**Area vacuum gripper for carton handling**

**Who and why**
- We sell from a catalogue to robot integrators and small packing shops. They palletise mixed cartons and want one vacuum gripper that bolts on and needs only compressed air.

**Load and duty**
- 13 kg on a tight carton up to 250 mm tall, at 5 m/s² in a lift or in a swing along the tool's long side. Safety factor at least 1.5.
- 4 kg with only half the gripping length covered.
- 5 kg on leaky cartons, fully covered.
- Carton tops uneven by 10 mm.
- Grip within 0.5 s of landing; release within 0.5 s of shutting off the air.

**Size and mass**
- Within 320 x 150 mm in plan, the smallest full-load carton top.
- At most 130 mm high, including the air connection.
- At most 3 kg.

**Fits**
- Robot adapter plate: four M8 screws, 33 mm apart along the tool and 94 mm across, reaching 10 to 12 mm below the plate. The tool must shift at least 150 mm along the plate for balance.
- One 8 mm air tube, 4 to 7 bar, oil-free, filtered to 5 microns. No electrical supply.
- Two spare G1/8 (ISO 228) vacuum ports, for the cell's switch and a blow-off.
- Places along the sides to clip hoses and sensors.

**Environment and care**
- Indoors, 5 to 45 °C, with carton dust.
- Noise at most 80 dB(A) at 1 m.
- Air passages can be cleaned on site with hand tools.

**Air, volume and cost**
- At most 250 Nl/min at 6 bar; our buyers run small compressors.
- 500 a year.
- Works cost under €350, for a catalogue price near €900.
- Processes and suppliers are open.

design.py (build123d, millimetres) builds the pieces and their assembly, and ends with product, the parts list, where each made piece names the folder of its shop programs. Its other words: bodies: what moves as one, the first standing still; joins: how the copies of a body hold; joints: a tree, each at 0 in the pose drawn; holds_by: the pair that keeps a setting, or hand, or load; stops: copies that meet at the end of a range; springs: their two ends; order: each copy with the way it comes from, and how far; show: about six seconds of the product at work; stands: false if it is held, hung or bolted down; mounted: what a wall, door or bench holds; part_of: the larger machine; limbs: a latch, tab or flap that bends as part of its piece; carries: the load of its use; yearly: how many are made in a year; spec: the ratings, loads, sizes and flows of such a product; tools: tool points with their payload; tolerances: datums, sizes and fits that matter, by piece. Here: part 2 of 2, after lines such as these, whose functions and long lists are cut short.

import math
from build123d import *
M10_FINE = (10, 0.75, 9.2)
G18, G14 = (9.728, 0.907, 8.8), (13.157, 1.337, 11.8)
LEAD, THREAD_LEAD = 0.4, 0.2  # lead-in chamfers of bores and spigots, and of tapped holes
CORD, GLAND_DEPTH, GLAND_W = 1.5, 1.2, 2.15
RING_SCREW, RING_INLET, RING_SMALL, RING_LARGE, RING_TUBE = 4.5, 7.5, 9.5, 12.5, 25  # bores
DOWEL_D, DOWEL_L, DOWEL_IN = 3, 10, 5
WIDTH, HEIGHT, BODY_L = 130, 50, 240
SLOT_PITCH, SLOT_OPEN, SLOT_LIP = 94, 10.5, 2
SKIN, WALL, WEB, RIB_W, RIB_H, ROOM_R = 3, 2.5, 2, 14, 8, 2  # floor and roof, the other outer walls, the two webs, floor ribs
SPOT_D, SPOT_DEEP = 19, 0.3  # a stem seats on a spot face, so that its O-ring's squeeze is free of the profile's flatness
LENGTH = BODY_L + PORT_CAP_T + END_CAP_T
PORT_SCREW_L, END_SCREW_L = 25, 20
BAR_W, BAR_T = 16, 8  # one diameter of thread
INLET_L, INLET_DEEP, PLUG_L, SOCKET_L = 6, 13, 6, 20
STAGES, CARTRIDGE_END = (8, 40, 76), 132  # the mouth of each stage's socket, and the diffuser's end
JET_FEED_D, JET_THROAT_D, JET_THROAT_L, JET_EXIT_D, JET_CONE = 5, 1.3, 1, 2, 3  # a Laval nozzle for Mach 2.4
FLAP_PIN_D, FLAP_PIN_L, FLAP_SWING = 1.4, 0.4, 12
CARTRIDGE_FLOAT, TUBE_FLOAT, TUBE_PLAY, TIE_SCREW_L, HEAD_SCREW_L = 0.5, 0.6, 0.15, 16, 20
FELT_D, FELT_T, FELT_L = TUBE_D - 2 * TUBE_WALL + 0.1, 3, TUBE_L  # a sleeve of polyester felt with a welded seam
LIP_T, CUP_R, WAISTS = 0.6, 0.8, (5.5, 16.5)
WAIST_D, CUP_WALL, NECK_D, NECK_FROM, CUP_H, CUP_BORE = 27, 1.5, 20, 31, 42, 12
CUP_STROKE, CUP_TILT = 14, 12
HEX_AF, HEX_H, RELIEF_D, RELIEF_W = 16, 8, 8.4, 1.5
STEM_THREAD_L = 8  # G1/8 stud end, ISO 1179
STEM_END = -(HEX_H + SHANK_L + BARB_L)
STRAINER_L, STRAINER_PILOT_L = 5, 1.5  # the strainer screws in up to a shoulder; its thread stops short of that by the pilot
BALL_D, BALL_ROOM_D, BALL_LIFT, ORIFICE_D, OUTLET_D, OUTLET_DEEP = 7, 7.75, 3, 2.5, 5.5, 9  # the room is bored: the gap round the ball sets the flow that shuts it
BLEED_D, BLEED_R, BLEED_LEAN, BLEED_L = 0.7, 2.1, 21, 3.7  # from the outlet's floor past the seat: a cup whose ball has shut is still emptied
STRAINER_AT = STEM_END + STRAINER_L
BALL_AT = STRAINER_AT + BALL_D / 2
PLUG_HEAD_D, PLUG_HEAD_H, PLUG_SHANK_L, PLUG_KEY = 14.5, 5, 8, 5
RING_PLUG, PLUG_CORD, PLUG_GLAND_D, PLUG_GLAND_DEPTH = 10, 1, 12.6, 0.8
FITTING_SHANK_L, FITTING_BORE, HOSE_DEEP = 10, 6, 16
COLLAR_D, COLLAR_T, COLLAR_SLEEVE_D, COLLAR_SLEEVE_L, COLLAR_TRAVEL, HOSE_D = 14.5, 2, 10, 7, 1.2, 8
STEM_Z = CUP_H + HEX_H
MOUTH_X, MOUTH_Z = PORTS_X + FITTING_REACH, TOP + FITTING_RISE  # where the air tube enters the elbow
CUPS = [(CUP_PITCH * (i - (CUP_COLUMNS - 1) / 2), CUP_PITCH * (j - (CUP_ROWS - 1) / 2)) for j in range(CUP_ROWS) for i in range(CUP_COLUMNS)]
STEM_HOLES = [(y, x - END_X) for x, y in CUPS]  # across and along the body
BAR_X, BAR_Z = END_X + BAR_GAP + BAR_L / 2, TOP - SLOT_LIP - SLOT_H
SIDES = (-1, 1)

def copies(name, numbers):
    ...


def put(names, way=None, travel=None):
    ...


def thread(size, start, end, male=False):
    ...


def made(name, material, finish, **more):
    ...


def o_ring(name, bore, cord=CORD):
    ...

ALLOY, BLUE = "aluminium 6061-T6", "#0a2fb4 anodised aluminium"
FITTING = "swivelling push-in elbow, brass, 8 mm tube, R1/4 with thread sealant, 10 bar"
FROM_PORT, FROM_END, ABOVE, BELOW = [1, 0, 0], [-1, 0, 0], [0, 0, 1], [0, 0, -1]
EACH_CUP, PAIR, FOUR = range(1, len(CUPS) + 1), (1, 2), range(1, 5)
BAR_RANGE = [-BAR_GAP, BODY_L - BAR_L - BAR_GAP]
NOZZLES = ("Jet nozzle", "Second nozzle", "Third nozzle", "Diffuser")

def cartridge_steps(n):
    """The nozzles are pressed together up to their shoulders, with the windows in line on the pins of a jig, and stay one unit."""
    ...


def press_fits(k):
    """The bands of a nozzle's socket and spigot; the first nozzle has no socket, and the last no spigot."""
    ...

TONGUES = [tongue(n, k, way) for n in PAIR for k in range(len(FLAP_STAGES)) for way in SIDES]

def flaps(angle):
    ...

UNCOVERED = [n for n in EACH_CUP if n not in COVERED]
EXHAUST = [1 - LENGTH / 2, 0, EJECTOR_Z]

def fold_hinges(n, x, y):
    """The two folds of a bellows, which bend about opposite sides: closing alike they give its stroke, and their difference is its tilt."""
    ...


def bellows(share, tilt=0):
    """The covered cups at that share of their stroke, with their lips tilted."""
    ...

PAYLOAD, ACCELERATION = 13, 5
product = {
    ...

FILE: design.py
    "pieces": {
        **made("Body", "aluminium 6063-T6", "anodised aluminium", threads=[thread(G18, [x, SPOT_DEEP + GLAND_DEPTH, z], [x, RIB_H, z]) for x, z in STEM_HOLES]),
        **made("Port cap", ALLOY, BLUE),
        **made("End cap", ALLOY, BLUE),
        **made("Cap gasket", "rubber NBR", "black rubber"),
        **made("Nut bar", "mild steel S235", "nickel"),
        **made("Ejector block", ALLOY, "aluminium"),
        **made("Screen", "stainless steel 304", "stainless steel"),
        **{name: piece for nozzle in NOZZLES for name, piece in made(nozzle, ALLOY, "aluminium").items()},
        **made("Flap sleeve", "rubber NBR", "black rubber"),
        **made("Exhaust head", ALLOY, "aluminium"),
        **made("Silencer tube", ALLOY, "aluminium"),
        **made("Silencer felt", "felt", "white felt"),
        **made("Cup stem", ALLOY, "aluminium", threads=[thread(G18, [0, 0, RELIEF_W], [0, 0, STEM_THREAD_L], True),
                                                        thread(M10_FINE, [0, 0, STEM_END + THREAD_LEAD], [0, 0, STRAINER_AT - STRAINER_PILOT_L])]),
        **made("Strainer", ALLOY, "aluminium", threads=[thread(M10_FINE, [0, 0, -STRAINER_L], [0, 0, -STRAINER_PILOT_L - LEAD], True)]),
        **made("Cup", "silicone", "translucent white silicone"),
        "Cup filter": {"bought": "suction cup filter disc 26, PP with 0.2 mm mesh", "material": "PP", "finish": "white plastic", "grams": 0.3},
        "Fitting body": {"bought": FITTING, "material": "brass", "finish": "brass", "grams": 46, "threads": [thread(G14, [0, 0, 0], [0, 0, -FITTING_SHANK_L], True)]},
        "Fitting collar": {"bought": FITTING, "material": "acetal (POM)", "finish": "#1c50f0 plastic", "grams": 0.6},
        "Port plug": {"bought": "sealing plug G1/8, hexagon socket 5", "material": "steel", "finish": "zinc steel", "grams": 8,
                      "threads": [thread(G18, [0, 0, 0], [0, 0, -PLUG_SHANK_L], True)]},
        # all screws and the cup stems go in with a medium threadlocker, against the robot's shaking; a strainer gets a drop of a weak one
        "Port cap screw": {"bought": f"ISO4762 M5x{PORT_SCREW_L}", "finish": "stainless steel"},
        "End cap screw": {"bought": f"ISO4762 M5x{END_SCREW_L}", "finish": "stainless steel"},
        "Ejector screw": {"bought": f"ISO4762 M4x{TIE_SCREW_L}", "finish": "stainless steel"},
        "Head screw": {"bought": f"ISO4762 M4x{HEAD_SCREW_L}", "finish": "stainless steel"},
        "Screen screw": {"bought": "ISO7380 M3x6", "finish": "stainless steel"},
        **{name: {"bought": f"ISO2338 {DOWEL_D}x{DOWEL_L}", "finish": "stainless steel"} for name in ("Cap dowel", "Block dowel")},
        "Check ball": {"bought": f"BALL {BALL_D}", "material": "stainless steel 304"},
        **o_ring("Plug O-ring", RING_PLUG, PLUG_CORD), **o_ring("Stem O-ring", RING_SMALL), **o_ring("Screw O-ring", RING_SCREW),
        **o_ring("Inlet O-ring", RING_INLET), **o_ring("Barrel O-ring", RING_LARGE), **o_ring("Tube O-ring", RING_TUBE),
    },
    "tolerances": {nozzle: press_fits(k) for k, nozzle in enumerate(NOZZLES)},
    "bodies": {"frame": ["Body-1"], "release collar": ["Fitting collar-1"], **{f"nut bar {n}": [f"Nut bar-{n}"] for n in PAIR},
               **{f"{body} {n}": [f"{piece}-{n}"] for body, piece in (("ball", "Check ball"), ("bellows", "Cup"), ("lip", "Cup filter")) for n in EACH_CUP}},
    "joins": [[f"{a}-{n}", f"{b}-{n}", how] for n in EACH_CUP
              for a, b, how in (("Cup", "Cup stem", "snap"), ("Cup filter", "Cup", "snap"))]
             + [[f"{a}-{n}", f"{b}-{n}", "press"] for n in PAIR for a, b in zip(NOZZLES, NOZZLES[1:])]
             + [[dowel, "Port cap-1", "press"] for dowel in copies("Block dowel", PAIR) + copies("Cap dowel", PAIR)]
             + [[dowel, "End cap-1", "press"] for dowel in copies("Cap dowel", (3, 4))]
             + [["Silencer felt-1", "Silencer tube-1", "press"]],  # the felt only springs against the tube, shut in by head and end cap
    "joints": [
        *[hinge for n, place in zip(EACH_CUP, CUPS) for hinge in fold_hinges(n, *place)],
        # the bars slide freely until the M8 screws of the robot's adapter clamp them
        *[{"name": f"nut bar {n}", "type": "slide", "on": "frame", "moves": f"nut bar {n}", "at": [BAR_X, side * SLOT_PITCH / 2, BAR_Z + BAR_T / 2],
           "axis": FROM_PORT, "range": BAR_RANGE} for n, side in zip(PAIR, SIDES)],
        *[{"name": f"ball {n}", "type": "slide", "on": "frame", "moves": f"ball {n}", "at": [x, y, STEM_Z + BALL_AT], "axis": ABOVE, "range": [0, BALL_LIFT],
           "holds_by": "load"} for n, (x, y) in zip(EACH_CUP, CUPS)],
        {"name": "release collar", "type": "slide", "on": "frame", "moves": "release collar", "at": [MOUTH_X, 0, MOUTH_Z], "axis": FROM_END,
         "range": [0, COLLAR_TRAVEL], "holds_by": ["Fitting collar-1", "Fitting body-1"]},
    ],
    "springs": [{"copy": f"Cup-{n}", "from": ["frame", [x, y, CUP_H]], "to": [f"lip {n}", [x, y, WAISTS[0]]]} for n, (x, y) in zip(EACH_CUP, CUPS)],
    "limbs": TONGUES,
    "stops": [
        *[{"joint": f"nut bar {n}", "at": at, "between": [f"Nut bar-{n}", cap]} for n in PAIR for at, cap in zip(BAR_RANGE, ("End cap-1", "Port cap-1"))],
        *[{"joint": f"ball {n}", "at": at, "between": [f"Check ball-{n}", f"{piece}-{n}"]} for n in EACH_CUP for at, piece in ((0, "Strainer"), (BALL_LIFT, "Cup stem"))],
        {"joint": "release collar", "at": COLLAR_TRAVEL, "between": ["Fitting collar-1", "Fitting body-1"]},
    ],
    "order": [
        put("Body-1"),
        put(copies("Nut bar", PAIR), FROM_END, 80),
        {"group": "ejector", "steps": [
            put("Port cap-1"),
            put(copies("Block dowel", PAIR) + copies("Cap dowel", PAIR), FROM_END, 10),
            put(["Cap gasket-1", *copies("Screw O-ring", PAIR)], FROM_END, 10),
            {"group": "block", "steps": [put("Ejector block-1"), put("Screen-1", ABOVE, 10), put(copies("Screen screw", FOUR), ABOVE, 10)]},
            put("@block", FROM_END, 10),
            put(copies("Ejector screw", PAIR), FROM_PORT, 30),
            *[step for n in PAIR for step in ({"group": f"cartridge {n}", "steps": cartridge_steps(n)}, put(f"@cartridge {n}", FROM_END, CARTRIDGE_END + INLET_L))],
            put("Exhaust head-1", FROM_END, 15),
            put(copies("Head screw", PAIR), FROM_END, 35),
            {"group": "silencer", "steps": [put("Silencer tube-1"), put("Silencer felt-1", FROM_END, FELT_L + 2), put("Tube O-ring-1", FROM_PORT, 10),
                                            put("Tube O-ring-2", FROM_END, 10)]},
            put("@silencer", FROM_END, 15)]},
        put("@ejector", FROM_PORT, BODY_L + 15),
        put(copies("Port cap screw", FOUR), FROM_PORT, 35),
        {"group": "end", "steps": [put("End cap-1"), put(copies("Cap dowel", (3, 4)), FROM_PORT, 10), put("Cap gasket-2", FROM_PORT, 10)]},
        put("@end", FROM_END, 15),
        put(copies("End cap screw", FOUR), FROM_END, 30),
        put(["Fitting body-1", "Fitting collar-1"], ABOVE, 15),
        *[step for n in PAIR for step in ({"group": f"plug {n}", "steps": [put(f"Port plug-{n}"), put(f"Plug O-ring-{n}", BELOW, 12)]}, put(f"@plug {n}", ABOVE, 15))],
        *[step for n in EACH_CUP for step in (
            {"group": f"valve {n}", "steps": [put(f"Cup stem-{n}"), put(f"Check ball-{n}", BELOW, 25), put(f"Strainer-{n}", BELOW, 20), put(f"Stem O-ring-{n}", ABOVE, 10)]},
            put(f"@valve {n}", BELOW, 12))],
        put(copies("Cup", EACH_CUP), BELOW, 15),
        put(copies("Cup filter", EACH_CUP), BELOW, 10),
    ],
    "show": [
        {"move": {f"nut bar {n}": -BAR_X for n in PAIR}, "seconds": 1.2},
        {"move": bellows(0.5), "seconds": 0.8},
        {"move": {**flaps(FLAP_SWING), **{f"ball {n}": BALL_LIFT for n in UNCOVERED}}, "seconds": 0.4},
        {"move": {**flaps(0), **bellows(1)}, "seconds": 0.8},
        {"move": bellows(0.5, CUP_TILT), "seconds": 0.8},
        {"move": bellows(0.5, -CUP_TILT), "seconds": 1},
        {"move": {**{f"ball {n}": 0 for n in UNCOVERED}, **bellows(0)}, "seconds": 1},
    ],
    "tools": [{"on": "Body-1", "at": [0, 0, 0], "payload_kg": PAYLOAD}],
    "carries": [{"on": copies("Cup stem", EACH_CUP), "newtons": round(PAYLOAD * (9.81 + ACCELERATION))},
                {"on": copies("Cup stem", EACH_CUP), "newtons": PAYLOAD * ACCELERATION, "way": FROM_PORT}],
    "part_of": "palletising robot",
    "stands": False,  # at work it hangs on the robot; set down, it stands on its cups
    "mounted": ["Body-1"],  # the adapter holds it by the lips of its slots, through the two nut bars
    "spec": {
        "size": [LENGTH / 2 + MOUTH_X + COLLAR_TRAVEL + COLLAR_T, WIDTH, None],
        "grams": 2100,
        "mates": [["Port cap-1", "G1/4"], ["Port cap-1", "G1/8"], ["Nut bar-1", "M8"], ["Nut bar-2", "M8"]],
        "loads": [*[{"on": f"Nut bar-{n}", "newtons": 230, "way": ABOVE} for n in PAIR], {"in": "Port cap-1", "bar": 7}],
        # supply; suction; the bleed past a shut ball; the release, with all flaps shut
        "flows": [{"of": "air", "bar": 6, "in": [MOUTH_X, 0, MOUTH_Z], "out": EXHAUST, "bore": JET_THROAT_D},
                  {"of": "air", "bar": -0.72, "in": [*CUPS[0], 2], "out": EXHAUST, "open": flaps(FLAP_SWING)},
                  {"of": "air", "bar": -0.72, "in": [*CUPS[0], 2], "out": EXHAUST, "open": {"ball 1": BALL_LIFT}, "bore": BLEED_D},
                  {"of": "air", "bar": -0.72, "in": EXHAUST, "out": [*CUPS[0], 2], "open": flaps(0)}],
    },
}
